We need a heavy-payload six-axis industrial arm that rides on a track carriage and drills aircraft panels. Our customers still drill by hand from scaffolding, and their panels are too long for a fixed robot. The arm has to carry 360 kg, because the same machine will also lift other tools. The wrist has to reach at least 2.5 m from the turning axis, all the way round with no dead sector. I want at least 80°/s on the three big axes and 100°/s at the wrist, and it should return to a point within 0.2 mm. If the power fails, it must hold its load.

Include the drilling head: 6 mm holes through stacks up to 25 mm thick, clamped while drilling, with the chips taken away. The cell has to swap heads without a person, and the arm's tool face must be the ISO 9409-1 pattern on a 200 mm circle. The track is fixed: two size 55 profile rails 980 mm apart, with two flanged blocks on each, 1,180 mm apart and drilled 116 by 95 mm for M12. Keep the carriage inside 1.6 m by 1.6 m and everything on the rails under 3.6 t. Cabinets with 400 V three-phase and 6 bar air are there already.

It's a dusty, wet shop between 10 and 55 °C, so IP65. We expect to build about 400 a year. This is a premium machine: accuracy and uptime sell it, but buyers do compare prices.

**Design reasoning**

**What the load does to the shoulder**

The payload weighs 360 × 9.81 = 3.53 kN. I choose 500 mm from the turning axis A1 to the shoulder A2, a link arm of 1,300 mm, and a forearm 1,025 mm long and 55 mm above the elbow. The wrist centre then reaches 500 + 1,300 + 1,026 = 2,826 mm. With everything level, the load at the wrist centre puts 3.53 × 2.325 = 8.2 kN m on A2. With the arm's own weight I estimate 21.4 kN m, to be confirmed when castings are weighed.

A servo motor of 48 N m through a 200:1 reducer gives 9.6 kN m, or 8.6 after losses. Carrying 21.4 by motor alone would take about two and a half times that, all day. A dead weight behind the shoulder is the simple answer, but 15 kN m at 0.6 m is 2.5 t, and the whole machine may weigh only 3.6 t. So I use a pulling cylinder with gas accumulators. Its bore is 70 mm and its rod 36 mm: at 260 bar it pulls 26 N/mm² × 2,830 mm² = 74 kN. With the link level the lever is 202 mm, which gives 15 kN m and leaves 6.4 for the motor. The cylinder is near dead centre with the link upright, where little help is needed.

The cylinder's rear pin stands out from the column, 50 mm from its face to the middle of the eye. That is 3.7 kN m on a 60 mm pin, about 175 MPa, of some 440 at which its case-hardened steel's core yields. It will lean slightly, so that eye gets a spherical bearing.

**One link, on one side**

A fork round the shoulder would need a second bearing and would widen the column. The forearm's mid-plane is 295 mm from A2's output face, so about 1.5 t hanging there tilts the reducer by some 4.3 kN m. The cylinder pulls 115 mm outside that face and can add 74 × 0.115 = 8.5. The main bearings take 40. One link arm is enough, and the conduit can run inside it.

The same size of reducer turns A1. There the tilt is 21.4 kN m plus 1.5 t × 9.81 × 0.5 m, about 29 in all, again against 40.

Link arm, forearm, column and wrist are sand castings in A356. At 400 a year patterns pay for themselves, and cores give closed boxes that would need much welding. Iron would weigh about 2.6 times as much at the same wall, and much of that hangs on A2. Walls are 22 to 24 mm in link and forearm, with draft on the outside and machining stock on every seat. The link's closed middle is about 350 by 316 mm and sees roughly 16 MPa from A2's peak of 27 kN m and the cylinder's 15, of some 60 that A356-T6 bears in fatigue. Stiffness matters there more than strength; the open ends still have to be worked out. The base doesn't swing, so it is ductile iron.

**Keeping the wrist light**

Every kilogram moved from the wrist to the forearm's rear end takes about 14 N m off the elbow. So the three wrist motors sit behind the elbow and drive three concentric shafts. The outer two are driven by toothed belts and the inner one directly. Spiral mitre gears and belts in the fork carry the last two drives round the corner. The A5 gears have a pitch diameter of 100 mm and run at 3,000 rpm, or 15.7 m/s. That is close to the 16 m/s they are sold for, so they are ground and run in oil.

A cast counterweight with three trim plates balances more of the forearm. For a load centred 0.3 m ahead of the tool face, the elbow sees 3.53 × 1.615 = 5.7 kN m from the load, against 8.6 from its drive. A5 sees 3.53 × 0.59 = 2.1 against 2.3. A4 sees the same 2.1 when the wrist is bent square, also against 2.3. The arm's own weight comes on top, so none is shown to pass until it's weighed; the load may have to sit closer. A6 has 1.6 kN m, enough for 360 kg at 0.45 m off its axis, but only close to the tool face: further ahead A5 sets the limit, as it carries the wrist's own weight too.

All six reducers are bought cycloidal units, closed and filled with oil, with their own main bearings. Diamond dowels clock them to the castings, so after a replacement the mastering gauges find the same zero. At 3,000 rpm the ratios give 95, 90 and 90°/s on the main axes, then 110, 110 and 155.

**Turning more than once round**

A fixed stop loses the width of its own lug. Here the column's lug pushes a block that slides 110 mm either way, and A1 turns ±185°.

The A1 motor fills the middle of the column, so no cable can pass there. Eleven lines run in a 70 mm corrugated tube that lies in the drum at 365 mm radius and rolls over itself. Six of them go on through the conduit to the forearm. A spring reel there pays out the hose pack for the head.

**The drilling head**

The head is a box of aluminium plates, dowelled and screwed, which hang from a bought tool changer with a load cell. The arm presses a hollow foot against the panel, and a feed unit then moves the spindle 90 mm. The drill starts 60 mm behind the foot's tip, so it comes out 30 mm; less its point, that is 28 mm of full hole. An air-driven extractor draws the chips through the foot.

**Carriage and rails**

The carriage is a frame of 110 by 40 mm flat bar under a 30 mm deck. Welding pulls it out of flat, so the pads under the arm and the plates over the rail blocks carry 5 mm of stock. They are milled after welding and stress relief, each family in one set-up. The two plates on one rail have a ledge that locates their blocks.

**Building and servicing it**

The carriage comes first. Base, A1 reducer, drum, stop and column are joined as one unit and bolted down. The rear foot's bolts come from under the deck, because the junction boxes stand over it. Shoulder drive, link arm and cylinder follow; the cylinder is charged last. The wrist is built on a bench and slid into the forearm, which then goes on the link. Part of the drum comes off to reach the cable loop and A1's oil plugs. Eccentrics set the motor belts, and plugged ports let a tension meter reach them.

**Check against the brief**

- Payload 360 kg: to be tested, with a limit on its centre. With the link 20° below level the cylinder's lever falls to 176 mm and it gives about 13 kN m. With A2's lasting 8.6 that makes 21.6, but a load centred 0.3 m ahead of the tool face asks at least (21.4 + 2.1) × cos 20° = 22.1. With the link level it asks 23.5 against 15 + 8.6 = 23.6, too close for estimated weights. So the controller must set A2's brake whenever such a load has stood still for 10 s, and long holds with the link near level or lower rest on the brake. The tool changer's load rating is still to be confirmed.
- Reach 2.5 m: met, 2.83 m. No dead sector: met, 370° of turn.
- Speed 80 and 100°/s: met, 90 and 110 at the slowest axes.
- Return within 0.2 mm: to be tested. There are no encoders on the link side, so reducer wind-up isn't measured. At full reach 0.2 mm is 15″ of A1, so lost motion must be worked out first, and encoders added if it's more.
- Holding without power: met, even with the cylinder empty. A2's brake gives 160 × 200 = 32 kN m, and the charged cylinder at least 13 more with the link level or below, against about 21.4. With the gas lost as well, a load centred 0.3 m ahead of the tool face asks 23.5. The 120 N m brake of the other two main motors would give 24, which estimated weights could use up, so A2's has a second friction disc and leaves 8.5 to spare. That makes the brake 16 mm longer, for which the motor's housing has room, and the motor dearer. Of the other brakes A6's comes closest, with 3.5 against 1.6.
- 6 mm holes through 25 mm: met, 28 mm. Clamping and chip removal: provided, to be tested.
- Head swap without a person: the changer and its couplings allow it; to be tested with the cell's tool stand.
- Tool face: met, eleven M12 and a 12 mm pin hole on 200 mm. Rail pattern: met, 980 by 1,180 mm and 116 by 95.
- Carriage within 1.6 m square: met, 1,410 by 1,440 mm over the valve bracket.
- Under 3.6 t: met at an estimated 3.16 t with the drilling head. With a 360 kg load in the head's place it's up to 3.5 t, too close until weighed; if it's over, the deck must be lighter.
- IP65, and 10 to 55 °C: to be tested, once motor torque at 55 °C and gas pressure at 10 °C are worked out. The drilling head's side panels have open windows, so its feed unit and spindle depend on their own seals. Both are therefore specified to IP65, which costs money and may cost room.
- 400 a year: the processes suit it. Price: not costed. Uptime: not shown; the lives of reducers, belts and rolling cables are still to be calculated.

Some weak spots stay open. The rubber buffers only take a run at reduced speed; controller limits and brakes must stop a fast one. The controller therefore has a safety-rated monitor, separate from the motion control, that brakes each axis early enough that it never meets its buffer faster than that. The speeds and braking distances have to be worked out and tested, and the ends of the ranges will be slower. At three times peak torque A2's lug takes 81 / 0.3 = 270 kN, and I expect it to dent, so it must get a steel face. The head is long enough to hit the column or the frame that holds clamps for further tool lines, and beyond about 110° of A5 it can hit the hose reel. Collision zones in the controller keep the arm out of those poses; they have to be set for each tool and tested.

design.py (build123d, millimetres) builds the pieces and their assembly, and ends with product, the parts list, where each made piece names the folder of its shop programs. Part 1 of 7:

FILE: design.py
"""Six-axis arm for 360 kg with counterbalance and in-line wrist, on a track carriage, with a drilling head."""
import math
from bisect import bisect
from dataclasses import dataclass, replace
from functools import cache
from itertools import accumulate, cycle

from build123d import *


# Outlines are lists of corners: two coordinates and, if it is rounded, a radius (negative: a chamfer). Sections of round pieces are radius and height.
# Cast forms include their machining stock, which the pieces' lists of cuts take off.

# ---- Axes
SHOULDER_X, SHOULDER_Z = 500, 1045  # A2, from the middle of the base's underside
LINK_L = 1300  # A2 to A3
ARM_OFFSET, ARM_L = 55, 1025  # A3 up to A4, and along to the wrist's centre
FLANGE_L = 290  # wrist's centre to the tool flange
LEAN, RISE, BEND = 16, 10, 37
RANGES = {"A1": (-185, 185), "A2": (-130, 20), "A3": (-100, 144), "A4": (-350, 350), "A5": (-118, 118), "A6": (-350, 350)}
POSE = {"A1": 0, "A2": LEAN - 90, "A3": 90 - LEAN - RISE, "A4": 0, "A5": BEND, "A6": 0}
RATIOS = {"A1": 190, "A2": 200, "A3": 200, "A4": 163, "A5": 163, "A6": 116}
DRAFT = 1.5
EDGE, HAND_EDGE = 0.5, 0.25  # cut edges that a hand meets are broken by so much: by machine, and by hand
PLAY, PILOT_PLAY = 0.04, 0.16  # taken off a journal or small spigot, and off a large pilot
TIGHT, GEAR_GRIP, CUP_GRIP = 0.012, 0.03, 0.05  # interference of a ball bearing, what a pressed gear has more, and that of a needle bearing's drawn cup
DOWEL_L, DOWEL_GRIP, DOWEL_PLAY = {6: 16, 10: 24, 12: 28}, 0.02, 0.02  # a dowel's shank is p6 in its casting's H7; its diamond head slides into a blind hole of the reducer, which the pilot centres

# ---- Carriage
BAR_T, BAR_H, BAR_X, BAR_Y = 40, 110, 590, 680  # the frame under the deck; the runner blocks and the rack drive belong to the track
RUNNER_PLATE, RUNNER_SCREWS, RUNNER_W = (160, 140, 40), (116, 95), 140  # in its corners, for flanged runner blocks of size 55 after ISO 12090-1
FACING = 5
DECK_L, DECK_W, DECK_T, DECK_Z = 1380, 1440, 30, 120
PAD_L, PAD_W, PAD_T, PAD_R = 340, 130, 30, 475
BASE_Z = DECK_Z + DECK_T + PAD_T
VALVE_AT, VALVE_W, VALVE_H, VALVE_T, VALVE_FOOT = (-590, 420), 260, 460, 5, 80


@dataclass(frozen=True)
class Reducer:
    """A cycloidal reducer: diameters, and depths behind its output face."""
    flange: float
    body: float
    output: float
    plate: float  # thickness of the output's flange
    bearing: tuple  # bore, outside and width of the two main bearings
    span: float  # the rear one's far side
    front: float  # the flange's two faces
    back: float
    length: float
    circle: float  # the case's screws
    count: int
    screw: int
    spigot: float  # the output's pilot bore
    hub: float  # the input
    posts: tuple  # circle, count and screw size of the carrier's posts
    rear: float  # the case behind its pilot
    plugs: tuple  # diameter and depth at which its two oil plugs sit
    gauge: float  # the angle at which the mastering gauge stands
    dowel: tuple  # diameter of the two that clock case and output to their castings, and the output's radius and angle
    plug_angles: tuple = (90, 270)


LARGE = Reducer(570, 470, 436, 36, (380, 424, 28), 180, 60, 95, 200, 520, 24, 16, 150, 60, (320, 18, 20), 450, (470, 49), 60, (12, 192, 60))  # A2
SWIVEL = replace(LARGE, gauge=0, plug_angles=(0, 15))  # A1: its gauge and plugs look at the drum's door, past the cable loop's bend
ELBOW = Reducer(456, 370, 340, 30, (290, 330, 22), 156, 105, 135, 170, 414, 24, 16, 150, 60, (236, 12, 16), 350, (456, 120), 30, (10, 135, 0))
ROLL = Reducer(316, 250, 234, 12, (212, 236, 16), 110, 25, 50, 120, 286, 16, 12, 165, 68, (192, 12, 12), 244, (316, 38), 135, (10, 96, 0))
TILT = Reducer(232, 198, 182, 18, (150, 182, 16), 94, 35, 53, 100, 215, 20, 8, 70, 40, (128, 12, 12), 192, (190, 73), 90, (6, 64, 0))  # A5
SMALL = Reducer(232, 198, 182, 12, (150, 182, 16), 78, 35, 53, 86, 215, 20, 8, 70, 40, (128, 12, 12), 192, (232, 44), 0, (6, 75, 0))  # A6
GAUGE_SEAT, GAUGE_THREAD, FEELER_GAP, NOTCH = 7.5, 6, 0.3, 1.5  # a mastering gauge's seat over the output's rim
HARD_WASHER = {12: (13, 20, 2), 16: (17, 28, 2.5), 20: (21, 34, 3)}  # ISO 7092, under the heads that bear on cast aluminium


@dataclass(frozen=True)
class Motor:
    """A servo motor with brake and resolver."""
    square: float
    length: float
    pilot: float
    circle: float
    screw: int
    shaft: float
    lug: float  # thickness of the flange
    rotor: float  # diameter at the air gap
    stack: float
    second_disc: float = 0  # what a second friction disc adds to the brake's length


MAIN_MOTOR = Motor(192, 390, 180, 215, 12, 38, 18, 110, 190)
SHOULDER_MOTOR = replace(MAIN_MOTOR, second_disc=16)  # A2's brake holds the loaded arm even if the counterbalance has lost its gas
WRIST_MOTOR = Motor(155, 300, 130, 165, 10, 32, 14, 90, 134)
MOTOR_SHAFT_L, MOTOR_KEY = 80, (10, 3.3)  # the key's width, and how far it stands up
SHORT_REACH, LONG_REACH = 110, 260  # motor's face to reducer, on A1 and on A2 and A3
PINION_MODULE, PINION_TEETH, PINION_NECK, PINION_FACE, PINION_SLEEVE = 2, 17, 18, 40, 56
PINION_RELIEF = (47, MOTOR_SHAFT_L - 5, MOTOR_SHAFT_L + 1)  # diameter and ends of the groove at the floor of a pinion's bore, into which the keyway's tool and the grinding wheel run out
SEAL, MOTOR_THREAD = (40, 62, 7), 26
SMALL_PLUG, LARGE_PLUG, SOCKET_H = (23, 56), (58, 100), 20  # a plug's thread and length
SOCKET_PITCH = {MAIN_MOTOR: 56, SHOULDER_MOTOR: 56, WRIST_MOTOR: 45}

# ---- Base (z from its underside)
A1_FACE = 520  # the reducer's output
A1_SEAT = A1_FACE - LARGE.back
FOOT_W, FOOT_R, FOOT_H = 330, 525, 68
ANCHOR_SIDE, ANCHOR_R = 120, 498
DRUM_R, DRUM_T, DRUM_Z, DRUM_TOP = 440, 3, 98, 544
DRUM_SPAN, DRUM_SCREWS, DRUM_SCREW_Z = (100.1, 349.9), (112, 240, 270, 345), 114
DOOR_SPAN, DOOR_SCREWS = (-9.9, 99.9), (0, 50, 90)  # the drum's far side comes off, to reach the cable loop and the A1 reducer's gauge and plugs
TIE_ANGLE, TIE_Z, TIE_MOUNT = 220, (146, 452), (20, 16)  # two screws beside the bracket; they hold cable-tie mounts for the user's lines
LOOP_D, LOOP_R, LOOP_CLAMP_H, TROUGH_Z = 70, 365, 76, 28  # a corrugated tube rolls in the drum with all the lines in it
LOOP_FIXED, LOOP_BEND, LOOP_MOVING = 126, 30, 146  # angles of its clamp in the base, of the start of its bend, and of its clamp under the column
SHELF_RADII, SHELF_SPAN, SHELF_Z = (305, DRUM_R - DRUM_T), (135, 255), 437  # carries its upper strand over the lines that come in
POWER_LINES = {"wrist": 20, "A3": 15, "A2": 15, "A1": 15, "head": 14}  # diameters
SIGNAL_LINES = {"resolvers": 14, "head data": 10, "A2 resolver": 7, "A1 resolver": 7, "pressure": 5, "valves": 6}
AIR_D, HOSE_D = 8, 28  # the air line, and the hose pack to the head
ENTRY_D, ENTRY_SEAL_L, EARTH_SPOT = 60, 24, (160, -36)  # in each junction box
BASE_PARTING = 4
BASE_SECTION = [(0, BASE_PARTING), (498, BASE_PARTING), (496, 38, 8), (478, 40, 8), (448, DRUM_Z, 3), (436.6, DRUM_Z), (436, 128, 3), (421, 128, 5), (418, TROUGH_Z, 15), (312, TROUGH_Z, 20), (296, A1_SEAT + 4, 6), (0, A1_SEAT + 4)]
BASE_ROOM = [(0, -60), (288, -60), (292, BASE_PARTING), (278, 385, 15), (230, 388, 6), (229, A1_SEAT + 4), (226, A1_SEAT + 60), (0, A1_SEAT + 60)]
FOOT_WALL, FOOT_ROOF, FOOT_BOSS, DRAIN_CIRCLE = 16, 50, 54, 730  # the feet are hollow underneath
SKIRT_ROOM = [(436, -40), (434, BASE_PARTING), (435, 82, 2), (441, 82, 3), (463, 24, 6), (481, 24, 5), (482, BASE_PARTING), (480, -40)]
BASE_WINDOW = [(-250, 300), (-330, 470), (-560, 330), (-330, 190)]
BRACKET_X, BRACKET_Y, BRACKET_DRAFT = -474, 258, 1
BRACKET_PLAN = [(BRACKET_X, BRACKET_Y, 16), (-366, BRACKET_Y, 9), (-382, 228, 10), (-425, 215, 25), (-442, 130, 200)]
BOX_W, BOX_H, BOX_D, LID_T = 470, 150, 60, 4
BOX_ROOM, REBATE, GASKET_W, GASKET_T = (444, 114), (458, 128, 2), 5, 3  # the lid squeezes the foam to the rebate's depth
BOX_Z = (345, 185)  # the board's box, and the motor connector's under it
BOARD_W, BOARD_H, BOARD_T, BOARD_Y, STANDOFF = 170, 100, 1.6, -120, 10
RESOLVER_X, RESOLVER_Y, CONTROLLER_PLUG, TRUNK_X = (-64, -42, -20, 20, 42, 64), -35, (60.25, 42), -38  # the board's plugs, and where the leads of A3 to A6 gather
BOARD_HOLES = [(x, y) for x in (6 - BOARD_W / 2, 0, BOARD_W / 2 - 6) for y in (6 - BOARD_H / 2, BOARD_H / 2 - 6)]
STOP_X, STOP_L, STOP_H, STOP_T, STOP_WALL, STOP_BACK, STOP_EAR_H, STOP_AXIS = -484, 510, 80, 80, 60, 30, 70, 47  # the trailing stop of A1
STOP_TRAVEL, STOP_ROD, STOP_BLOCK, STOP_NOSE, STOP_TOP, STOP_BUFFER_D = 110, 50, 80, 40, 544, 80

# ---- Column (in the base's coordinates)
DISC_R, DISC_UNDER, DISC_TOP, DISC_DRAFT = 490, 568, 600, 1.1
DISC_SECTION = [(0, A1_FACE - 4), (222, A1_FACE - 4, 6), (300, DISC_UNDER, 60), (448, DISC_UNDER, 6), (452, 548, 3), (DISC_R, 548, 5), (DISC_R, 568), (DISC_R - 3, 571), (DISC_R, 574), (DISC_R, 620), (0, 620)]
RIM_STEP, RIM_SPAN = 5, (234, 265)  # under its groove, the rim is set back over this angle
DOME_SECTION = [(0, 580), (322, 580), (285, 685, 150), (205, 790), (0, 790)]
COLUMN_Y = 236
COLUMN_SIDE = [(-425, 580), (-580, 705, 50), (-562, 810, 80), (-500, 955, 50), (-345, 955, 40), (-290, 895, 60), (-30, 925, 200), (260, 1215), (600, 1000), (600, 770), (440, 705, 50), (425, 580)]
COLUMN_PANELS = [[(-250, 866, 8), (-35, 892, 60), (140, 1040, 10), (165, 790, 14), (-20, 778, 14)], [(-372, 800, 12), (-300, 842, 14), (-95, 770, 7), (-262, 672, 14)]]
COLUMN_POCKET = [(214, 560, 12), (398, 560, 12), (414, 725, 40), (540, 790, 12), (400, 1000, 12), (214, 1000, 12)]
WELL_Y, WELL_FLOOR, COLLAR_TOP, SCREW_BOSS = 206, 566, 599, (28, 13)  # a collar lifts the motor adapter's seal over the floor, and bosses close the threads of A1
WELL_DRAIN_R, WELL_DRAINS = 226, (155, 205)  # they slant outward, past the reducer's seal
WELL_SIDE = [(-410, 598, 30), (-552, 716, 30), (-536, 802, 60), (-482, 928, 30), (-318, 928), (-318, 1290), (188, 1290), (188, 598, 12)]
ADAPTER_D, ADAPTER_FLOOR, ADAPTER_CIRCLE, ADAPTER_RING, ADAPTER_RING_Z = 250, 18, 120, (243, 4), 68  # carries the A1 motor
RING_LEAD_L, RING_LEAD_ANGLES = 6, (15, 14)  # the O-ring's lead-ins, under the column and in its collar; the second is a dovetail cutter's flank
HOUSING_R, HOUSING_Y = 330, 240
A2_FACE = -295  # the reducer's output
A2_SEAT, A2_WEB = A2_FACE + LARGE.back, A2_FACE + LARGE.length
A2_MOTOR_Y = A2_WEB + LONG_REACH
A2_BORE = [(0, -300), (291, -300), (287, A2_SEAT - 4, 5), (231, A2_SEAT - 4, 4), (227, A2_WEB + 5, 10), (48, A2_WEB + 5, 4), (46, A2_WEB + 1), (0, A2_WEB + 1)]
RIB_POCKET = [(124, 250), (132, -62, 12), (252, -62, 10), (256, -158, 12), (296, -158, 12), (302, 250)]
RIB_T, RIB_COUNT = 18, 8
FEED_RIB, FEED_RIB_ANGLES = (274, 56), (0, 90, 135, 315)  # inner radius and width of the ribs by which risers on the rim feed the reducer's seat
PIVOT = (-422, 877)  # the counterbalance's rear pin
PIVOT_FACE, PIVOT_DEPTH, BALANCER_Y = -360, 95, -410
PIVOT_WEB, PIVOT_WEB_AT = (220, 30), (-445, 815)  # under the pin's boss; with the well's roof it carries the pin's 14 kN m across to the far wall
RISER_X, RISER_D, RISER_SEAL, HOOD_HOLE = -360, 84, (573, 597), (-455, 700)  # cable ways through disc and side wall
HOOD_SIDE = [(-600, 604, 14), (-614, 705, 30), (-545, 818, 16), (-470, 818, 16), (-378, 712, 16), (-378, 604, 14)]
HOOD_D, HOOD_WALL, HOOD_SPOUT = 100, 13, (52, 672)
HOOD_LID_SCREWS, HOOD_SCREWS = [(-588, 614), (-507, 809), (-387, 702), (-440, 613)], [(-548, 715), (-420, 636), (-515, 785)]
A1_LUG, A1_LUG_TAPER = (470, 38, 80), 3  # a stop lug's radius, and its sizes along and across that; its flanks taper so that they lie flat on the block once the buffer is crushed
A2_LUG, A3_LUG, A2_SPREAD = (300, 56, 90), (220, 64, 84), 9  # each flank of the A2 lug is turned out so many degrees, which spreads its blow along the disc's rim
# The controller's limits and the brakes stop the axes. Lugs, horns and stop frame hold three times the drives' peak torque; the buffers are renewed after a crash.
A2_BUFFER, A3_BUFFER, OVERRUN = (48, 40, 10), (40, 20, 8), 1.5  # diameter, length and stud; a lug meets its buffer so many degrees past the range's end
HORN = [(255, -6.3, 12), (333, -6.3, 12), (305, 80, 14), (235, 80, 14)]  # carries an A2 buffer
ELBOW_STOP_RADII, ELBOW_STOP_T, ELBOW_RING_T, A3_BUFFER_AT = (187, 234), 75, 15, (210, 54)  # a ring under all the reducer's screws, whose raised part carries the A3 buffers at this radius and height
CLAMP_AT, CLAMP_FOOT, CLAMP_H, CONDUIT_D = (45, -345), DISC_TOP - 6.4, 62, 52  # the conduit's clamp on the disc
CONDUIT_BORE, FITTING_FLANGE, FITTING_SCREWS = 44, (66, 6), 52

# ---- Black frame, on the column's far side: centre lines, as a point and an angle
FRAME_Y, TUBE, TUBE_WALL, BEAM_H, RUNG_H = 243, 40, 4, 150, 100
BEAM_LINE, RUNG_LINE = ((-122, 1708), 18), ((0, 1392), 10)
LEG_LINES = [((-318, 968), 74), ((23, 1234), 104), ((500, 1352), 71)]
LEG_BOLTS = [(770, 850), (820, 900), (1342,)]  # heights
BEAM_L, BEAM_BOLTS, BEAM_PITCH, HANGER_AT = 890, 5, 170, 505

# ---- Counterbalance (x from the rear pin along the cylinder)
BALANCER_BAR = 260  # with the link arm level: 74 kN on the rod, which takes 15 of the 21.4 kN m that the loaded arm asks of A2
PIN_D, REAR_PIN_L, FRONT_PIN_L, PIN_HEAD, NEEDLE = 60, 201, 165, (74, 8), (60, 68, 32)
EYE_SEAL, GREASE_R = (60, 68, 4), 21  # a seal on each side of the rod's eye, and the greaseway in its pin
# The rear pin is overhung and leans under load, so the cylinder's eye has a spherical plain bearing after ISO 12240-1, series E, and the rod only pulls.
SPHERICAL, SPHERE_D, SPHERE_W, PIVOT_SLEEVE = (60, 90, 36), 80, 44, (60.1, 66, 27.5)  # bore, outside and outer ring's width; the inner ring; a spacer on each side of it
EYE_CIRCLIP = (82.5, 93.5, 3)  # DIN 472 for 90: the tapered ring at its mean width; inside, groove and thickness
EYE_R, EYE_W, BARREL_X, CAP_D = 72, 97, 50, 112
BARREL_D, BARREL_BORE = 90, 70
MANIFOLD_X, MANIFOLD_L, MANIFOLD_SOCKET = 500, 75, 30
BARREL_SPIGOT, BARREL_MOUTH = 88, (73, 4)  # turned true to the bore, and the piston seal's lead-in; the barrel is honed and the gland's seat bored once the manifold is welded on
BOTTLE_Y, BOTTLE_Z, BOTTLE_D, BOTTLE_L = 84, 147, 162, 470
MANIFOLD_SIDE = [(-56, -56, 24), (56, -56, 24), (56, 112, 11), (118, 112, 14), (118, 182, 14), (-118, 182, 14), (-118, 112, 14), (-56, 112, 11)]
ROD_D, ROD_L, ROD_THREAD, PISTON_L = 36, 500, 40, 60
ROD_EYE_R, ROD_EYE_W, ROD_EYE_L = 50, 85, 100
GLAND_D, GLAND_L, GLAND_FLANGE, GLAND_CIRCLE = 72, 28, (108, 14), 90

# ---- Link arm (A2 at the origin, z along it). Rows: z, half width; inner face, widest line and crown toward -y; fullness inside and outside
LINK_ROWS = [(-130, 258, 304, 370, 640, 6, 2.8), (0, 278, 304, 370, 646, 6, 2.8), (150, 250, 304, 380, 650, 6, 2.8), (320, 208, 305, 392, 652, 5, 2.8), (560, 192, 314, 405, 650, 4.5, 2.8),
             (900, 176, 330, 420, 646, 4, 2.8), (1130, 178, 338, 435, 642, 4, 2.8), (LINK_L, 194, 340, 450, 640, 4, 2.8)]
LINK_WALL = 24
LINK_PADS, LINK_PAD_Y, LINK_PAD = (545, 625), -657, (76, 32)  # two raised pads on the crown
LINK_DISC = [(0, A2_FACE + 8), (80, A2_FACE + 8), (83, A2_FACE + 3), (297, A2_FACE + 3, 3), (300, -334, 8), (281, -335, 4), (278, -322, 3), (228, -322, 3), (220, -338, 8), (120, -338, 10), (100, -328, 10), (0, -328)]
FOOT_CUT = [(-345, -170), (-345, -60), (-680, 345)]  # the openings' rims, as y and z
HEAD_CUT = [(-680, 1030), (-505, 1290, 500), (-385, 1510)]
A3_FACE, A3_FLOOR, A3_CIRCLE = -330, -370, 270
A2_TONGUE = [(0, -322, 270), (136, -252, 5), (146, -256, 5), (100, -326, 40), (0, -338, 300)]  # the disc's rim swells behind the A2 lug
A2_LUG_TIP, A3_LUG_TIP = -252, -259
A3_RIB = [(-162, -368), (162, -368), (A3_LUG[2] / 2, -305, 10), (-A3_LUG[2] / 2, -305, 10)]  # carries the A3 lug's blow across the inner face to both side walls
LUG = (-205, -33)  # the counterbalance's front pin
LUG_R, LUG_FACE, CLEVIS = 66, -505, 90
LUG_WALL = [(-246, 84, 14), (-126, -36, 14), (-102, -12, 14), (-184, 112, 40), (-200, 160, 12), (-232, 160, 12)]
CLUSTER = [(192, -18), (192, -6), (192, 6), (192, 18), (156, -8), (156, 8)]  # radius and angle of six screws, three times round
CLUSTER_FLOOR = -326
CAM_RADII, CAM_ANGLES, CAM_T = (238, 272), (-148, -44), 12  # the range-limit cam on the foot

# ---- Forearm (A3 at the origin, x along it). Rows: x, half width, underside, widest line, top, fullness below and above
ARM_REAR, ARM_FRONT, ARM_WALL = -300, 470, 22
ARM_ROWS = [(-278, 160, -215, 55, 325, 6, 6), (-220, 158, -198, 55, 306, 6, 6), (-130, 154, -160, 55, 262, 5, 5), (0, 150, -132, 55, 234, 4.5, 4.5), (180, 140, -100, 55, 208, 3.5, 3.5), (330, 126, -73, 55, 183, 2.3, 2.3), (455, 122, -67, 55, 177, 2, 2)]
ARM_PLATE = [(ARM_REAR - 5, -234, 8), (-264, -234, 16), (-272, -120, 60), (-272, 230, 60), (-256, 354, 20), (ARM_REAR - 5, 346, 8)]
ARM_Y, TUBE_R = 172, 158
A3_SEAT, A3_WEB = A3_FACE + ELBOW.back, A3_FACE + ELBOW.length
A3_MOTOR_Y = A3_WEB + LONG_REACH
ARM_DRUM = [(0, A3_SEAT - 4), (234, A3_SEAT - 4, 3), (240, 0), (225, 45, 60), (120, 118), (0, 118)]
PORTS = [(-235, 268), (-235, -158)]  # inspection plugs
PORT_WALL, PORT_CORE = 14, 24  # their bosses are cored out from inside
MOTOR_PITCH, SPACER_L = 168, 125  # between the three wrist motors; under the middle one
BELT_TAKE_UP, JACK_D, JACK_Y = 1, 16, 65  # two eccentrics under its flange push each outer motor so far either way, to set its belt
BELT_X = {"A5": -274, "A4": -234}  # the pulleys' rear faces
ARM_BOX, ARM_BOX_AT, ELBOW_FITTING = (130, 150, 70), (215, 55, 152), (106, 70)  # the conduit's elbow on it: height and bend radius
A3_LEAD_LOOPS = [(90, 195, -290), (55, 286, -215)]  # the lowest points of the A3 motor's power and resolver leads: the black frame passes beside the first and beyond the second
REEL_AT, REEL_R, REEL_Z, REEL_FOOT, REEL_MOUTH = (370, 400), 145, (125, 215), 8, (560, 510, 170)  # the hose pack's spring reel, with its foot under the arm box; the black frame passes it in every pose
WEIGHT_SIDE = [(ARM_REAR + 5, -250, 6), (-735, -250, 28), (-850, 50, 620), (-695, 352, 28), (ARM_REAR + 5, 346, 6)]
WEIGHT_ROOM = [(-230, -204), (-700, -204, 20), (-806, 50, 460), (-668, 312, 20), (-230, 312)]
WEIGHT_Y, WEIGHT_SCREWS, WEIGHT_LUG = 168, [(-140, -204), (140, -204), (140, 314), (-140, 314)], 45
TRIM_X, TRIM_PITCH, TRIM_T, TRIM_SCREW_X = -448, 163, 10, -105  # three plates, each on a bolt and a small screw behind it
TRIM_SIDE = [(-152, -62, 12), (136, -62, 12), (136, 62, 12), (-152, 62, 12)]

# ---- Wrist (its centre at the origin, x along A4)
A4_FACE = -355  # the reducer's output
A4_SEAT = A4_FACE - ROLL.back
HOUSING_L = A4_SEAT + ARM_L - ARM_FRONT
APEX = -240  # where the bevel gears' axes cross
FORK_R, FORK_GAP, FORK_NEAR, FORK_FAR, FORK_FLOOR = 123, 66, -138, 193, 97
FORK_SIDE = [(FORK_R, -FORK_R, FORK_R - 3), (FORK_R, FORK_R, FORK_R - 3), (-15, FORK_R, 60), (-150, 102, 300), (-338, 114, 62), (-338, -114, 62), (-150, -102, 300), (-15, -FORK_R, 60)]
FORK_POCKET = [(104, -104, 103), (104, 104, 103), (-35, 104, 80), (-120, 77, 100), (-318, 77, 76), (-318, -77, 76), (-120, -77, 100), (-35, -104, 80)]
FAR_R, FAR_POCKET_R = 139, 118  # the far arm is wider round the A5 reducer
FAR_SIDE = [(FAR_R, -FAR_R, FAR_R - 3), (FAR_R, FAR_R, FAR_R - 3), (-45, FAR_R, 130), (-96, 104, 40), *FORK_SIDE[3:7], (-96, -104, 40), (-45, -FAR_R, 130)]
FAR_POCKET = [(FAR_POCKET_R, -FAR_POCKET_R, FAR_POCKET_R - 1), (FAR_POCKET_R, FAR_POCKET_R, FAR_POCKET_R - 1), (-38, FAR_POCKET_R, 112), (-96, 77, 30), *FORK_POCKET[4:6], (-96, -77, 30), (-38, -FAR_POCKET_R, 112)]
FORK_MOUTH = [(190, -170), (190, 170), (-242, 170), (-166, 45, 30), (-166, -45, 30), (-242, -170)]
FORK_ROOM = [(-322, -84, 30), (-215, -84, 20), (-183, -38, 20), (-183, 38, 20), (-215, 84, 20), (-322, 84, 30)]
COVER_H, COVER_ROOM, COVER_SCREWS, FAR_COVER_SCREW = 27, 15, [(79, 78), (-118, 90), (-205, 90), (-290, 86)], (90, 90)
PAD_AT, PAD_SIZE = 70, (30, 22)  # the A5 buffers' height on the fork's root, and their size
PIPE_D, PIPE_SEAL_L = 14, 14  # the A5 reducer is filled and drained from outside, through two pipes
A5_FACE, NECK_Y, NECK_R, NECK_TOP = 62, 60, 84, 101
A6_FACE = 265
A6_SEAT, NOSE_R = A6_FACE - SMALL.back, 116
TOOL_D, TOOL_CIRCLE, TOOL_PILOT, TOOL_SCREWS = 230, 200, 125, 12  # after ISO 9409-1: eleven M12 and a 12 H7 pin hole on a circle of 200
# The gear trains. Heights on a cartridge and its shaft count from the apex.
# The bevel pairs are bought: spiral mitre gears, hardened and ground, for up to 16 m/s. They are set by shims and run in oil: fork and swing housing are each a closed room with a filling and a drain plug.
# Liquid gasket seals the cartridges' flanges and the pilot bearing's cap.
SMALL_MITRE, LARGE_MITRE, SPIRAL, BACKLASH = (3, 20, 14), (4, 25, 20), 35, 0.15  # module, teeth and face; the spiral's angle
SMALL_BEARING, LARGE_BEARING, SUPPORT_BEARING, PILOT_BEARING, TUBE_NEEDLE = (20, 47, 14), (35, 62, 14), (70, 110, 20), (20, 42, 12), (35, 42, 20)
SMALL_BACK, LARGE_BACK, CARTRIDGE_END, TRUNNION_SEAT, PILOT_AT = 45, 64, 105, 56, 67
PILOT_CAP, PILOT_CAP_ROOM = (66, 54, 9, 2), (34, 6)  # diameter, screw circle, thickness and spigot; the room for the shaft's end screw
SHIM, SMALL_SEAL, LARGE_SEAL, TUBE_SEAL, END_SEAL = 0.5, (25, 40, 7), (40, 56, 8), (35, 56, 8), (20, 26, 4)
CAGE, CAGE_END = (21, 25, 17), 84  # the needle cage in the A5 tube, which carries the A6 shaft behind its gear
SMALL_CARTRIDGE, LARGE_CARTRIDGE, TRUNNION_FLANGE, CARTRIDGE_FLANGE = (70, 86, 100), (112, 129, 146), (92, 106), 6  # pilot, screw circle, flange
PULLEY_TEETH, BELT_PITCH, BELT_W, PULLEY_W, PULLEY_NOSE, PULLEY_HUB, PULLEY_RECESS = 30, 8, 30, 36, 5, 40, 8
NEAR_PULLEY, FAR_PULLEY = 110, A5_FACE + TILT.length + PULLEY_NOSE
LONG_CARTRIDGE_END, LONG_CARTRIDGE_NOSE = FAR_PULLEY - 6, 80  # the A5 cross shaft's outer bearing stands right behind its pulley
PULLEY_R = PULLEY_TEETH * BELT_PITCH / 2 / math.pi
BELT_BACK, BELT_LAND, BELT_TOOTH = 1.554, 0.686, [(0.958, 3.166), (1.765, 2.614), (2.37, 1.558), (2.9, 0)]  # HTD 8M
ROLLER_D, ROLLER_THROW, BELT_SAG = 40, 6, 6  # an eccentric roller presses each wrist belt in
KEY_W, KEY_DEPTH, KEY_UP, SHORT_KEY, LONG_KEY = 6, 3.5, 2.8, 14, 25  # DIN 6885
A4_TUBE, A5_TUBE, A6_BAR = (53, 52, 41), (36, 35, 24.6), (21, 20, 0)  # stock, ground seats, bore
A4_HUB_END, A4_LOCK_Z = ROLL.length + 22, ROLL.length + 12  # the A4 reducer's input and its set screw, behind its face
A5_TUBE_REAR, A6_BAR_REAR = ARM_REAR, ARM_REAR - SPACER_L + MOTOR_SHAFT_L + 2

# ---- Drilling head (from the wrist's centre, x along A6)
ADAPTER_SIZE, CHANGER_D, CHANGER_L, CHANGER_CIRCLE = (300, 296, 25), 250, 60, 160
HEAD_W, PLATE_T, BACK_T, CHEEK_T, PANEL_T = 230, 25, 20, 15, 12
BACK_X = FLANGE_L + ADAPTER_SIZE[2] + CHANGER_L
BULKHEAD_X, BULKHEAD_TOP, FRONT_X, FRONT_LOW = 565, 200, 1160, -120
ROOF_Z, SOLE_Z, SOLE_END, BACK_H, PANEL_Y = 75, -175, 1090, 280, 104
SPINDLE_Z, SPINDLE_X, SPINDLE_L, SPINDLE_SQUARE, FEED = -40, 665, 310, 110, 90
SLIDE_X, SLIDE_L, SLIDE_W, SLIDE_H, SLED_L = 645, 330, 120, 50, 220
FEED_MOTOR, FEED_MOTOR_Z, FEED_MOTOR_WAY = (60, 150), 38, 76  # its square and length, its height over the sole, and its hole in the bulkhead

PITCH = {3: 0.5, 4: 0.7, 5: 0.8, 6: 1, 8: 1.25, 10: 1.5, 12: 1.75, 14: 1.5, 16: 2, 20: 2.5, 22: 1.5, 23: 1, 24: 3, 30: 2, 50: 1.5, 58: 2}  # 14, 22, 23, 30, 50 and 58 are fine threads
HEAD = {3: (5.5, 2.5), 4: (7, 3), 5: (8.5, 4), 6: (10, 5), 8: (13, 6), 10: (16, 8), 12: (18, 10), 16: (24, 14), 20: (30, 17), 24: (36, 19)}  # across the head and its socket
CLEAR = {3: 3.4, 4: 4.5, 5: 5.5, 6: 6.6, 8: 9, 10: 11, 12: 13.5, 16: 17.5, 20: 22, 24: 26}


# ---------------------------------------------------------------- sketches and features
def polar(r, angle):
    return r * math.cos(math.radians(angle)), r * math.sin(math.radians(angle))


def ring(d, count, start=0):
    return [polar(d / 2, start + 360 * k / count) for k in range(count)]


def grid(w, h):
    return [(-w / 2, -h / 2), (w / 2, -h / 2), (w / 2, h / 2), (-w / 2, h / 2)]


def oblong(w, h, r=0, at=(0, 0)):
    return [(at[0] + x, at[1] + y, r) for x, y in grid(w, h)]


def facing(way, level, u=0, v=0):
    """A plane that looks along way ("+Y"), at that level. Its points are (x, z) on "-Y", (-x, z) on "+Y", (y, z) on "+X", (-y, z) on "-X", (x, y) on "+Z", (x, -y) on "-Z"; u and v shift it in the piece's own two other axes."""
    origin = {"X": (level, u, v), "Y": (u, level, v), "Z": (u, v, level)}[way[1]]
    across = {"+X": (0, 1, 0), "-X": (0, -1, 0), "+Y": (-1, 0, 0), "-Y": (1, 0, 0), "+Z": (1, 0, 0), "-Z": (1, 0, 0)}[way]
    return Plane(origin, across, [int(way[0] + "1") * (axis == way[1]) for axis in "XYZ"])


def mirrored(points):
    return [(-p[0], *p[1:]) for p in points]


def corners(points):
    """Each corner (x, y) or (x, y, radius) of a closed outline as the start, middle and end of its arc, and the radius (negative where it turns right)."""
    out = []
    for before, here, after in zip(points[-1:] + points[:-1], points, points[1:] + points[:1]):
        p, r = Vector(*here[:2]), here[2] if len(here) > 2 else 0
        a, b = (Vector(*before[:2]) - p).normalized(), (Vector(*after[:2]) - p).normalized()
        half = math.radians(a.get_angle(b)) / 2
        run = r / math.tan(half)
        out.append((p + a * run, p + (a + b).normalized() * (r / math.sin(half) - r), p + b * run, math.copysign(r, b.cross(a).Z)) if r else (p, p, p, 0))
    return out


def chamfered(points):
    """The outline with two plain corners in place of each chamfered one."""
    out = []
    for before, here, after in zip(points[-1:] + points[:-1], points, points[1:] + points[:1]):
        p, size = Vector(*here[:2]), -sum(here[2:])
        out += [tuple(p + (Vector(*q[:2]) - p).normalized() * size)[:2] for q in (before, after)] if size > 0 else [here]
    return out


def arc_corners(r, first, last):
    """Two corners that make an arc about the origin, from angle first to last."""
    step = (last - first) / 4
    return [(*polar(r / math.cos(math.radians(step)), first + k * step), r) for k in (1, 3)]


def sector(radii, inner, outer):
    """Part of a ring; inner and outer are the angles at which its two arcs begin and end."""
    return [corner for r, (first, last) in ((radii[1], outer), (radii[0], inner[::-1])) for corner in (polar(r, first), *arc_corners(r, first, last), polar(r, last))]


def leftward(points):
    return points if sum(a[0] * b[1] - a[1] * b[0] for a, b in zip(points, points[1:] + points[:1])) > 0 else points[::-1]


def outline(points, plane=Plane.XY):
    """A face on the plane through corners with their radii."""
    points = leftward(chamfered(points))
    turns, edges = corners(points), []
    for (start, middle, end, r), following, p, q in zip(turns, turns[1:] + turns[:1], points, points[1:] + points[:1]):
        assert (following[0] - end).dot(Vector(q[0] - p[0], q[1] - p[1])) > -1e-4, f"the radii at {p} and {q} overlap"
        if r:
            edges.append(Edge.make_three_point_arc(start, middle, end))
        if (following[0] - end).length > 1e-6:
            edges.append(Edge.make_line(end, following[0]))
    return plane.from_local_coords(Face(Wire(edges)))


def section(points, plane=Plane.XY):
    """Half of a round body's section, as radius and height over the plane."""
    return outline(points, Plane(plane.origin, plane.x_dir, -plane.y_dir))


def spin(points, plane=Plane.XY, mode=Mode.ADD):
    revolve(section(points, plane), Axis(plane.origin, plane.z_dir), mode=mode)


def inset(points, by):
    """The outline with every side moved inward."""
    points, out = leftward(points), []
    for before, here, after in zip(points[-1:] + points[:-1], points, points[1:] + points[:1]):
        p, r = Vector(*here[:2]), here[2] if len(here) > 2 else 0
        a, b = (p - Vector(*before[:2])).normalized(), (Vector(*after[:2]) - p).normalized()
        moved = p + Vector(-a.Y - b.Y, a.X + b.X) * (by / (1 + a.dot(b)))
        out.append((moved.X, moved.Y, r and max(r - math.copysign(1, a.cross(b).Z) * by, 1)))
    return out


def drafted(points, plane, height, edge=0, back=0, taper=DRAFT):
    """A prism that tapers away from the plane, by height and back to either side, with rounded end edges."""
    levels = [-back, 0, height] if back else [0, height]
    with BuildPart() as prism:
        loft([outline(inset(points, abs(z) * math.tan(math.radians(taper))), plane.offset(z)) for z in levels], ruled=True)
        if edge:
            faces = prism.faces().sort_by(Axis(plane.origin, plane.z_dir))
            fillet(faces[-1].edges() + (faces[0].edges() if back else []), edge)
    return prism.part


def hoop(station, half, low, belly, high, n_low, n_high, plane):
    """A casting's section across the plane's x: half wide along the pull (its y), low to high (its z), widest at belly. n: 2 an ellipse, 6 nearly square."""
    edges, lean = [], math.tan(math.radians(DRAFT))
    for side in (1, -1):
        fine = []
        for k in range(401):
            c, s = math.cos(k * math.pi / 400), math.sin(k * math.pi / 400) * (0 < k < 400)
            n, reach = (n_high, high - belly) if c > 0 else (n_low, belly - low)
            across = half * s ** (2 / n)
            fine.append(Vector(station, side * across, belly + math.copysign((reach - lean * across) * abs(c) ** (2 / n), c)))
        run = [0, *accumulate((b - a).length for a, b in zip(fine, fine[1:]))]
        spots = [(bisect(run, s := run[-1] * k / 14) - 1, s) for k in range(1, 14)]
        points = [fine[0], *(fine[i] + (fine[i + 1] - fine[i]) * ((s - run[i]) / (run[i + 1] - run[i])) for i, s in spots), fine[-1]]
        ways = [Vector(0, way * side, -lean).normalized() * (run[-1] / 14) for way in (1, -1)]
        edges.append(Edge.make_spline(points, ways, parameters=list(range(15)), scale=False))
    return plane.from_local_coords(Face(Wire(edges)))


def hoops(rows, plane=Plane.XY, wall=0, barrel=False, count=24):
    """Sections at even steps on smooth curves through the rows. With wall: those of the room inside. barrel closes the last row round the plane's z."""
    rows = [(x, half - wall, low + wall, belly, high - wall, *n) for x, half, low, belly, high, *n in rows]
    if barrel:
        x, half, *rest = rows[-1]
        rows += [(x + half * math.sin(math.radians(a)), half * math.cos(math.radians(a)), *rest) for a in range(12, 85, 12)]
    steps = [math.hypot(b[0] - a[0], b[1] - a[1]) for a, b in zip(rows, rows[1:])]
    rates = [[(v - u) / h for u, v in zip(a, b)] for a, b, h in zip(rows, rows[1:], steps)]
    slopes = [rates[0], *([2 * p * q / (p + q) if p * q > 0 else 0 for p, q in zip(a, b)] for a, b in zip(rates, rates[1:])), rates[-1]]
    starts, out = [0, *accumulate(steps)], []
    for i in range(count):
        k = min(bisect(starts, s := i * starts[-1] / (count - 1)), len(steps)) - 1
        t, h = (s - starts[k]) / steps[k], steps[k]
        out.append(hoop(*((1 + 2 * t) * (1 - t) ** 2 * a + t * (1 - t) ** 2 * h * p + t * t * (3 - 2 * t) * b + t * t * (t - 1) * h * q for a, b, p, q in zip(rows[k], rows[k + 1], slopes[k], slopes[k + 1])), plane))
    return out


def sawn_edges(bar):
    """The edges of both ends of a bar that lies along x."""
    faces = bar.faces().sort_by(Axis.X)
    return faces[0].edges() + faces[-1].edges()


def rod(d, plane, start, end, mode=Mode.ADD):
    """A cylinder along the plane's z."""
    spin([(0, start), (d / 2, start), (d / 2, end), (0, end)], plane, mode)


def block(w, h, plane, start, end, r=0, at=(0, 0), mode=Mode.ADD):
    """A box along the plane's z."""
    extrude(outline(oblong(w, h, r, at), plane.offset(min(start, end))), abs(end - start), mode=mode)


@dataclass
class Seat:
    """A milled round face, step or bore with its floor on the plane. Stock stands up to high; boss is left standing; cored is open already; lead is the height of a mouth with a 1 mm chamfer."""
    plane: Plane
    d: float
    high: float
    boss: float = 0
    cored: float = 0
    fit: bool = False
    lead: float = 0

    def room(self):
        r, boss = self.d / 2, self.boss / 2
        if self.lead and boss:
            top = [(r, self.high), (boss - 1, self.high), (boss - 1, self.lead), (boss, self.lead - 1)]
        elif self.lead:
            top = [(r, self.lead - 1), (r + 1, self.lead), (r + 1, self.lead + 0.5), (0, self.lead + 0.5)]
        else:
            top = [(r, self.high), (boss, self.high)]
        return [Solid.revolve(section([(boss, 0), (r, 0), *top], self.plane), 360, Axis(self.plane.origin, self.plane.z_dir))]


@dataclass
class Taper:
    """A seal's lead-in to a bore of diameter d, whose mouth lies on the plane, after ISO 3601-2."""
    plane: Plane
    d: float
    length: float
    angle: float

    def room(self):
        r, over = self.d / 2, 0.5
        mouth = r + (self.length + over) * math.tan(math.radians(self.angle))
        return [Solid.revolve(section([(0, -self.length), (r, -self.length), (mouth, over), (0, over)], self.plane), 360, Axis(self.plane.origin, self.plane.z_dir))]


@dataclass
class Flat:
    """A milled flat, or with a corner radius r a pocket, with its floor on the plane."""
    plane: Plane
    w: float
    h: float
    high: float
    r: float = 0

    def room(self):
        return [Solid.extrude(outline(oblong(self.w, self.h, self.r), self.plane), self.plane.z_dir * self.high)]


@dataclass
class Keyway:
    """A round-ended slot along the plane's x, with its floor on the plane."""
    plane: Plane
    length: float
    w: float = KEY_W
    high: float = KEY_DEPTH

    def room(self):
        return Flat(self.plane, self.length, self.w, self.high + 1, self.w / 2).room()


@dataclass
class Holes:
    """Holes from the plane down to depth: of diameter d, or tapped. face: a spot face or counterbore of that diameter, from high down to the plane."""
    plane: Plane
    spots: list
    depth: float
    d: float = 0
    tap: int = 0
    through: bool = False
    ream: bool = False
    face: float = 0
    high: float = 0
    pointed: bool = False

    @property
    def drill(self):
        return round(self.tap - PITCH[self.tap] + 0.01, 1) if self.tap else self.d

    @property
    def drilled(self):
        return self.depth + (math.ceil(2 * PITCH[self.tap]) if self.tap and not self.through else 0)

    def room(self):
        r, core, point = (self.tap or self.d) / 2, self.drill / 2, [(0, -self.depth)]
        if (self.d > 25 or self.pointed) and not self.through:  # the drill leaves its point
            point = [(r - 0.2, -self.depth), (0, -self.depth - 0.6 * (r - 0.2))]
        mouth = [(0, self.high), (self.face / 2, self.high), (self.face / 2, 0), (r, 0)] if self.face else [(0, self.high), (r, self.high)]
        floor = [(r, -self.depth), (core, -self.depth), (core, -self.drilled), (0, -self.drilled)] if self.drilled > self.depth else [(r, -self.depth), *point]
        tool = Solid.revolve(section(mouth + floor), 360, Axis.Z)
        return [tool.moved(place) for place in self.places()]

    def places(self, lift=0):
        """Where screws stand in these holes."""
        return [self.plane.location * Pos(x, y, lift) for x, y in self.spots]

    def threads(self):
        return [{"male": False, "d": self.tap, "pitch": PITCH[self.tap], "from": list(p.position), "to": list((p * Pos(0, 0, -self.depth)).position)} for p in self.places()]


def clear(plane, spots, size, depth, **more):
    """Clearance holes for screws of that size, right through."""
    return Holes(plane, spots, depth, CLEAR[size], through=True, **more)


def machine(cuts):
    """Takes the features' rooms out of the piece: faces and bores first, then holes."""
    for holes in (False, True):
        if rooms := [room for feature in cuts if isinstance(feature, Holes) == holes for room in feature.room()]:
            add(rooms, mode=Mode.SUBTRACT)


def tube(bore, d, start, end, edge=0):
    """The section of a ring."""
    return [(bore / 2, start, -edge * bool(bore)), (d / 2, start, -edge), (d / 2, end, -edge), (bore / 2, end, -edge * bool(bore))]


def radial(r, z, angle=0):
    """A plane that looks outward from the z axis, with its x along that axis."""
    return Plane((*polar(r, angle), z), (0, 0, 1), (*polar(1, angle), 0))


def hexagon(across, plane, start, end, mode=Mode.ADD):
    extrude(outline(ring(across / math.cos(math.pi / 6), 6), plane.offset(start)), end - start, mode=mode)


def hub_keyway(bore, start, end, w=KEY_W, up=KEY_UP):
    block(bore / 2 + up, w, Plane.XY, start, end, at=(bore / 4 + up / 2, 0), mode=Mode.SUBTRACT)


def male(d, plane, start, end):
    return {"male": True, "d": d, "pitch": PITCH[d], "from": list(plane.offset(start).origin), "to": list(plane.offset(end).origin)}


def gauge_depth(reducer):
    return min(reducer.plate - 1, 18)


def post_spots(reducer):
    circle, count, _ = reducer.posts
    return ring(circle, count, 180 / count)


def case_spots(reducer):
    return ring(reducer.circle, reducer.count, 180 / reducer.count)


def motor_seat(motor, plane, cored, deep=6, through=False):
    """The pilot bore and four threads of a motor whose flange bears on the plane."""
    return [Seat(plane.offset(-deep), motor.pilot, deep, cored=cored, fit=True, lead=deep), Holes(plane, ring(motor.circle, 4, 45), MOTOR_THREAD, tap=motor.screw, through=through)]


def dowel_hole(reducer, plane, spot, play=0):
    d = reducer.dowel[0]
    return Holes(plane, [spot], DOWEL_L[d] / 2 + 2, d + play, ream=True)


def case_dowel(reducer, side=-1):
    return side * reducer.circle / 2, 0


def output_dowel(reducer, x=1, y=1):
    """x or y is -1 on the face that lies against the output, whose axis runs the other way."""
    u, v = polar(*reducer.dowel[1:])
    return x * u, y * v


def case_seat(reducer, plane, d, cored, thread, deep=16, stock=5, side=-1):
    """The face, pilot bore, ring of threads and dowel hole of a reducer whose flange bears on the plane."""
    return [Seat(plane, d, stock, cored=cored), Seat(plane.offset(-deep), reducer.body, deep, cored=cored, fit=True, lead=deep), Holes(plane, case_spots(reducer), thread, tap=reducer.screw), dowel_hole(reducer, plane, case_dowel(reducer, side))]


def piloted(bore):
    """The diameter of a pilot that slides into that bore."""
    return bore - (PILOT_PLAY if bore > 100 else PLAY)


def spigot(plane, d, boss, high, stock, cored=0):
    """A face of diameter d round a pilot that stands high over it."""
    return [Seat(plane.offset(high), boss + 24, stock - high, cored=cored), Seat(plane, d, high + 0.5, piloted(boss), fit=True, lead=high)]


def past_stop(end, lug, buffer, r, on=0):
    """A point r along a lug's middle line and so far on from its buffer's foot, when the two meet. end: the lug's angle at the range's end, and the way it turns there."""
    angle, turn = end
    return tuple(Vector(r, turn * (lug[2] / 2 + buffer[1] + on)).rotate(Axis.Z, angle + turn * OVERRUN))[:2]


def buffer_seat(plane, end, lug, buffer, r):
    """The thread for a buffer whose axis lies in the plane."""
    foot, behind = (plane.from_local_coords(past_stop(end, lug, buffer, r, on)) for on in (0, 1))
    return Holes(Plane(foot, plane.z_dir, foot - behind), [(0, 0)], 1.5 * buffer[2] + 2, tap=buffer[2], high=1)


def oil_port(plane, wall):
    """For a DIN 906 taper plug, which needs no sealing face."""
    return Holes(plane, [(0, 0)], wall, tap=14, through=True, high=2)


def seal_seat(plane):
    """For a pinion's lip seal, in a web whose boss ends on the plane."""
    return [Seat(plane, 100, 5), Seat(plane.offset(-SEAL[2] - 0.5), SEAL[1], SEAL[2] + 0.5, fit=True, lead=SEAL[2] + 0.5), Seat(plane.offset(-36), 46, 28.5)]


# ---------------------------------------------------------------- base
BRACKET_FACE = Plane((BRACKET_X, 0, BASE_PARTING), (0, -1, 0), (-math.cos(math.radians(BRACKET_DRAFT)), 0, math.sin(math.radians(BRACKET_DRAFT))))
BOX_PLANES = [Plane(BRACKET_FACE.from_local_coords((0, z - BASE_PARTING, 0)), BRACKET_FACE.x_dir, BRACKET_FACE.z_dir) for z in BOX_Z]
BOX_SCREWS = grid(BOX_W - 50, BOX_H - 110)
ANCHOR_SPOTS = [tuple(Vector(ANCHOR_R, side).rotate(Axis.Z, a))[:2] for a in (0, 90, 270, 180) for side in (-ANCHOR_SIDE, ANCHOR_SIDE)]
ANCHORS = clear(facing("+Z", FOOT_H), ANCHOR_SPOTS[:6], 24, FOOT_H + 4)
REAR_ANCHORS = Holes(facing("-Z", 0), ANCHOR_SPOTS[6:], 50, tap=24)  # under the junction boxes, so their bolts come from below
BASE_CLAMP = Holes(facing("+Z", TROUGH_Z), [polar(LOOP_R, LOOP_FIXED)], 15, tap=10)
DOWELS = [(0, -PAD_R), (0, PAD_R)]
DRUM_PLANES = [radial(DRUM_R, DRUM_SCREW_Z, a) for a in DRUM_SCREWS + DOOR_SCREWS]
TIE_PLANES = [radial(DRUM_R, z, TIE_ANGLE) for z in TIE_Z]
TIE_THREAD = Holes(facing("+Z", TIE_MOUNT[1]), [(0, 0)], TIE_MOUNT[1], tap=8, through=True)
STOP_SCREWS = [(-446, y) for y in (-236, -209, 209, 236)]
DRAINS = Holes(facing("+Z", TROUGH_Z), ring(DRAIN_CIRCLE, 8, 22.5), 24, 9, through=True)  # in the trough; they also hold the casting on the machine's table

BASE_CUTS = [*(Flat(facing("-Z", 0, *polar(FOOT_R - 50, a)), *((116, FOOT_W + 6), (FOOT_W + 6, 116))[a % 180 > 0], 5) for a in (0, 90, 180, 270)),
             *case_seat(LARGE, facing("+Z", A1_SEAT), 600, 456, 28), Flat(facing("+Z", A1_SEAT, -418, 0), 104, 2 * BRACKET_Y, 5), ANCHORS, REAR_ANCHORS, BASE_CLAMP,
             Holes(facing("-Z", 0), DOWELS, 30, 20, ream=True), Holes(facing("+Z", A1_SEAT), STOP_SCREWS, 35, tap=16),
             *(Holes(plane.offset(-DRUM_T), [(0, 0)], 22, tap=8, through=True) for plane in DRUM_PLANES),
             *(Holes(plane, [*BOX_SCREWS, EARTH_SPOT], 15, tap=8) for plane in BOX_PLANES), *(Holes(plane, [(0, 0)], 36, ENTRY_D, through=True) for plane in BOX_PLANES)]


@cache
def base_form():
    with BuildPart() as form:
        spin(BASE_SECTION)
        for side in (1, -1):  # the skirt is open beside the bracket
            add(drafted([(x, side * y) for x, y in BASE_WINDOW], Plane.XY.offset(41), 100, taper=-DRAFT), mode=Mode.SUBTRACT)
        with PolarLocations(0, 4):
            add(drafted(oblong(100, FOOT_W, 14, (FOOT_R - 50, 0)), Plane.XY.offset(BASE_PARTING), FOOT_H - BASE_PARTING, 3, BASE_PARTING + 4))
            add(drafted(oblong(70, 160, 14, (FOOT_R - 48, 0)), Plane.XY.offset(40), 52, 10, taper=6))
        add(drafted(BRACKET_PLAN + [(x, -y, r) for x, y, r in BRACKET_PLAN[::-1]], Plane.XY.offset(BASE_PARTING), A1_SEAT, taper=BRACKET_DRAFT))
    return form.part


@cache
def base_core():
    with BuildPart() as core:
        spin(BASE_ROOM)
    return core.part


@cache
def foot_core():
    """The room under the skirt, and under each foot between the bosses of its bolts and its middle rib, which is a boss where a dowel stands."""
    with BuildPart() as core:
        spin(SKIRT_ROOM)
        for side in (1, -1):
            extrude(outline(inset([(x, side * y) for x, y in BASE_WINDOW], -18), Plane.XY.offset(25)), 100, mode=Mode.SUBTRACT)
        with PolarLocations(0, 4):
            add(drafted(oblong(120, FOOT_W - 2 * FOOT_WALL, 8, (FOOT_R - FOOT_WALL - 60, 0)), Plane.XY.offset(BASE_PARTING), FOOT_ROOF - BASE_PARTING, back=44))
            add(drafted(oblong(30, FOOT_W + 20, 6, (FOOT_R - 94, 0)), facing("-Z", BASE_PARTING), 44))
            add(drafted(oblong(84, 130, 10, (FOOT_R - 73, 0)), Plane.XY.offset(FOOT_ROOF - 1), 26, 6))
            for boss in [*(oblong(FOOT_BOSS + 30, FOOT_BOSS + 30, FOOT_BOSS / 2, (ANCHOR_R + 15, side * (ANCHOR_SIDE + 15))) for side in (-1, 1)), oblong(74, FOOT_WALL, 7, (PAD_R + 16, 0))]:
                add(drafted(boss, Plane.XY.offset(-4), 100, taper=-1), mode=Mode.SUBTRACT)
        with PolarLocations(0, len(DOWELS), 90):
            add(drafted(oblong(74, 44, 21, (PAD_R + 15, 0)), Plane.XY.offset(-4), 100, taper=-1), mode=Mode.SUBTRACT)
        spin([(0, BASE_PARTING), (435, BASE_PARTING), (436, DRUM_Z), (0, DRUM_Z)], mode=Mode.SUBTRACT)
    return core.part


@cache
def make_base():
    with BuildPart() as base:
        add(base_form())
        add([base_core(), foot_core()], mode=Mode.SUBTRACT)
        machine([DRAINS, *BASE_CUTS])
    return base.part


# ---------------------------------------------------------------- column
def on_line(line, z):
    (x0, z0), angle = line
    return x0 + (z - z0) / math.tan(math.radians(angle)), z


A2_PLANE = facing("+Y", 0, SHOULDER_X, SHOULDER_Z)
A2_ENDS = [(-180 - a + turn * A2_SPREAD, turn) for a, turn in zip(RANGES["A2"], (1, -1))]
A2_BUFFERS = [buffer_seat(facing("-Y", -266, SHOULDER_X, SHOULDER_Z), end, A2_LUG, A2_BUFFER, A2_LUG[0]) for end in A2_ENDS]
FRAME_SPOTS = [on_line(line, z) for line, heights in zip(LEG_LINES, LEG_BOLTS) for z in heights]
FRAME_BOLTS = Holes(facing("+Y", FRAME_Y), mirrored(FRAME_SPOTS), 25, tap=12, face=64, high=4)
LOOP_CLAMP = Holes(facing("-Z", DISC_UNDER), [polar(LOOP_R, -LOOP_MOVING)], 16, tap=10)
COLUMN_CLAMP = Holes(facing("+Z", CLAMP_FOOT), [CLAMP_AT], 26, tap=10, through=True)
FIXTURE_SPOTS = [(-492, 785), (-380, 640), (60, 850), (150, 990)]  # the casting is screwed to the machine's table here, through its web and through its disc
SIDE_FIXTURE = [Holes(facing("-Y", -240), FIXTURE_SPOTS, 50, 9, through=True), Holes(facing("+Y", 240), mirrored(FIXTURE_SPOTS), 50, 9, through=True), Holes(facing("-Y", -14), [(300, 740), (370, 650), (370, 710)], 28, 9, through=True)]
DISC_FIXTURE = [Holes(facing("+Z", 610), [(x, y) for x in (-170, 170) for y in (-390, 390)], 60, 9, through=True)]
RING_LEADS = [Taper(facing(way, level), ADAPTER_D, RING_LEAD_L, angle) for way, level, angle in zip(("-Z", "+Z"), (A1_FACE, COLLAR_TOP), RING_LEAD_ANGLES)]  # their edges are polished round, and the ring goes in greased
COLUMN_CUTS = [Seat(facing("-Z", A1_FACE), 452, 5, cored=ADAPTER_D - 10), Seat(facing("-Z", COLLAR_TOP + 1), ADAPTER_D, COLLAR_TOP + 1 - A1_FACE, cored=ADAPTER_D - 10, fit=True), *RING_LEADS,
               Holes(facing("-Z", A1_FACE), post_spots(LARGE), 44, tap=20), dowel_hole(LARGE, facing("-Z", A1_FACE), output_dowel(LARGE, y=-1)),
               *(Holes(Plane((*polar(WELL_DRAIN_R, a), WELL_FLOOR), z_dir=(*polar(-1, a), 1)), [(0, 0)], 50, 12, through=True, high=8) for a in WELL_DRAINS),
               *case_seat(LARGE, facing("-Y", A2_SEAT, SHOULDER_X, SHOULDER_Z), 573, 454, 32, stock=10), *seal_seat(facing("-Y", A2_WEB + 5, SHOULDER_X, SHOULDER_Z)), *A2_BUFFERS,
               Seat(facing("+Y", A2_MOTOR_Y, SHOULDER_X, SHOULDER_Z), 262, 5, cored=160), *motor_seat(MAIN_MOTOR, facing("+Y", A2_MOTOR_Y, SHOULDER_X, SHOULDER_Z), 160), FRAME_BOLTS,
               Seat(facing("-Y", PIVOT_FACE, *PIVOT), 136, 5, cored=50), Seat(facing("-Y", PIVOT_FACE + PIVOT_DEPTH, *PIVOT), PIN_D, PIVOT_DEPTH, fit=True, lead=PIVOT_DEPTH), Holes(facing("-Y", PIVOT_FACE + PIVOT_DEPTH, *PIVOT), [(0, 0)], 26, tap=16),
               Holes(facing("-Y", -COLUMN_Y), HOOD_SCREWS, 18, tap=8), COLUMN_CLAMP, LOOP_CLAMP]
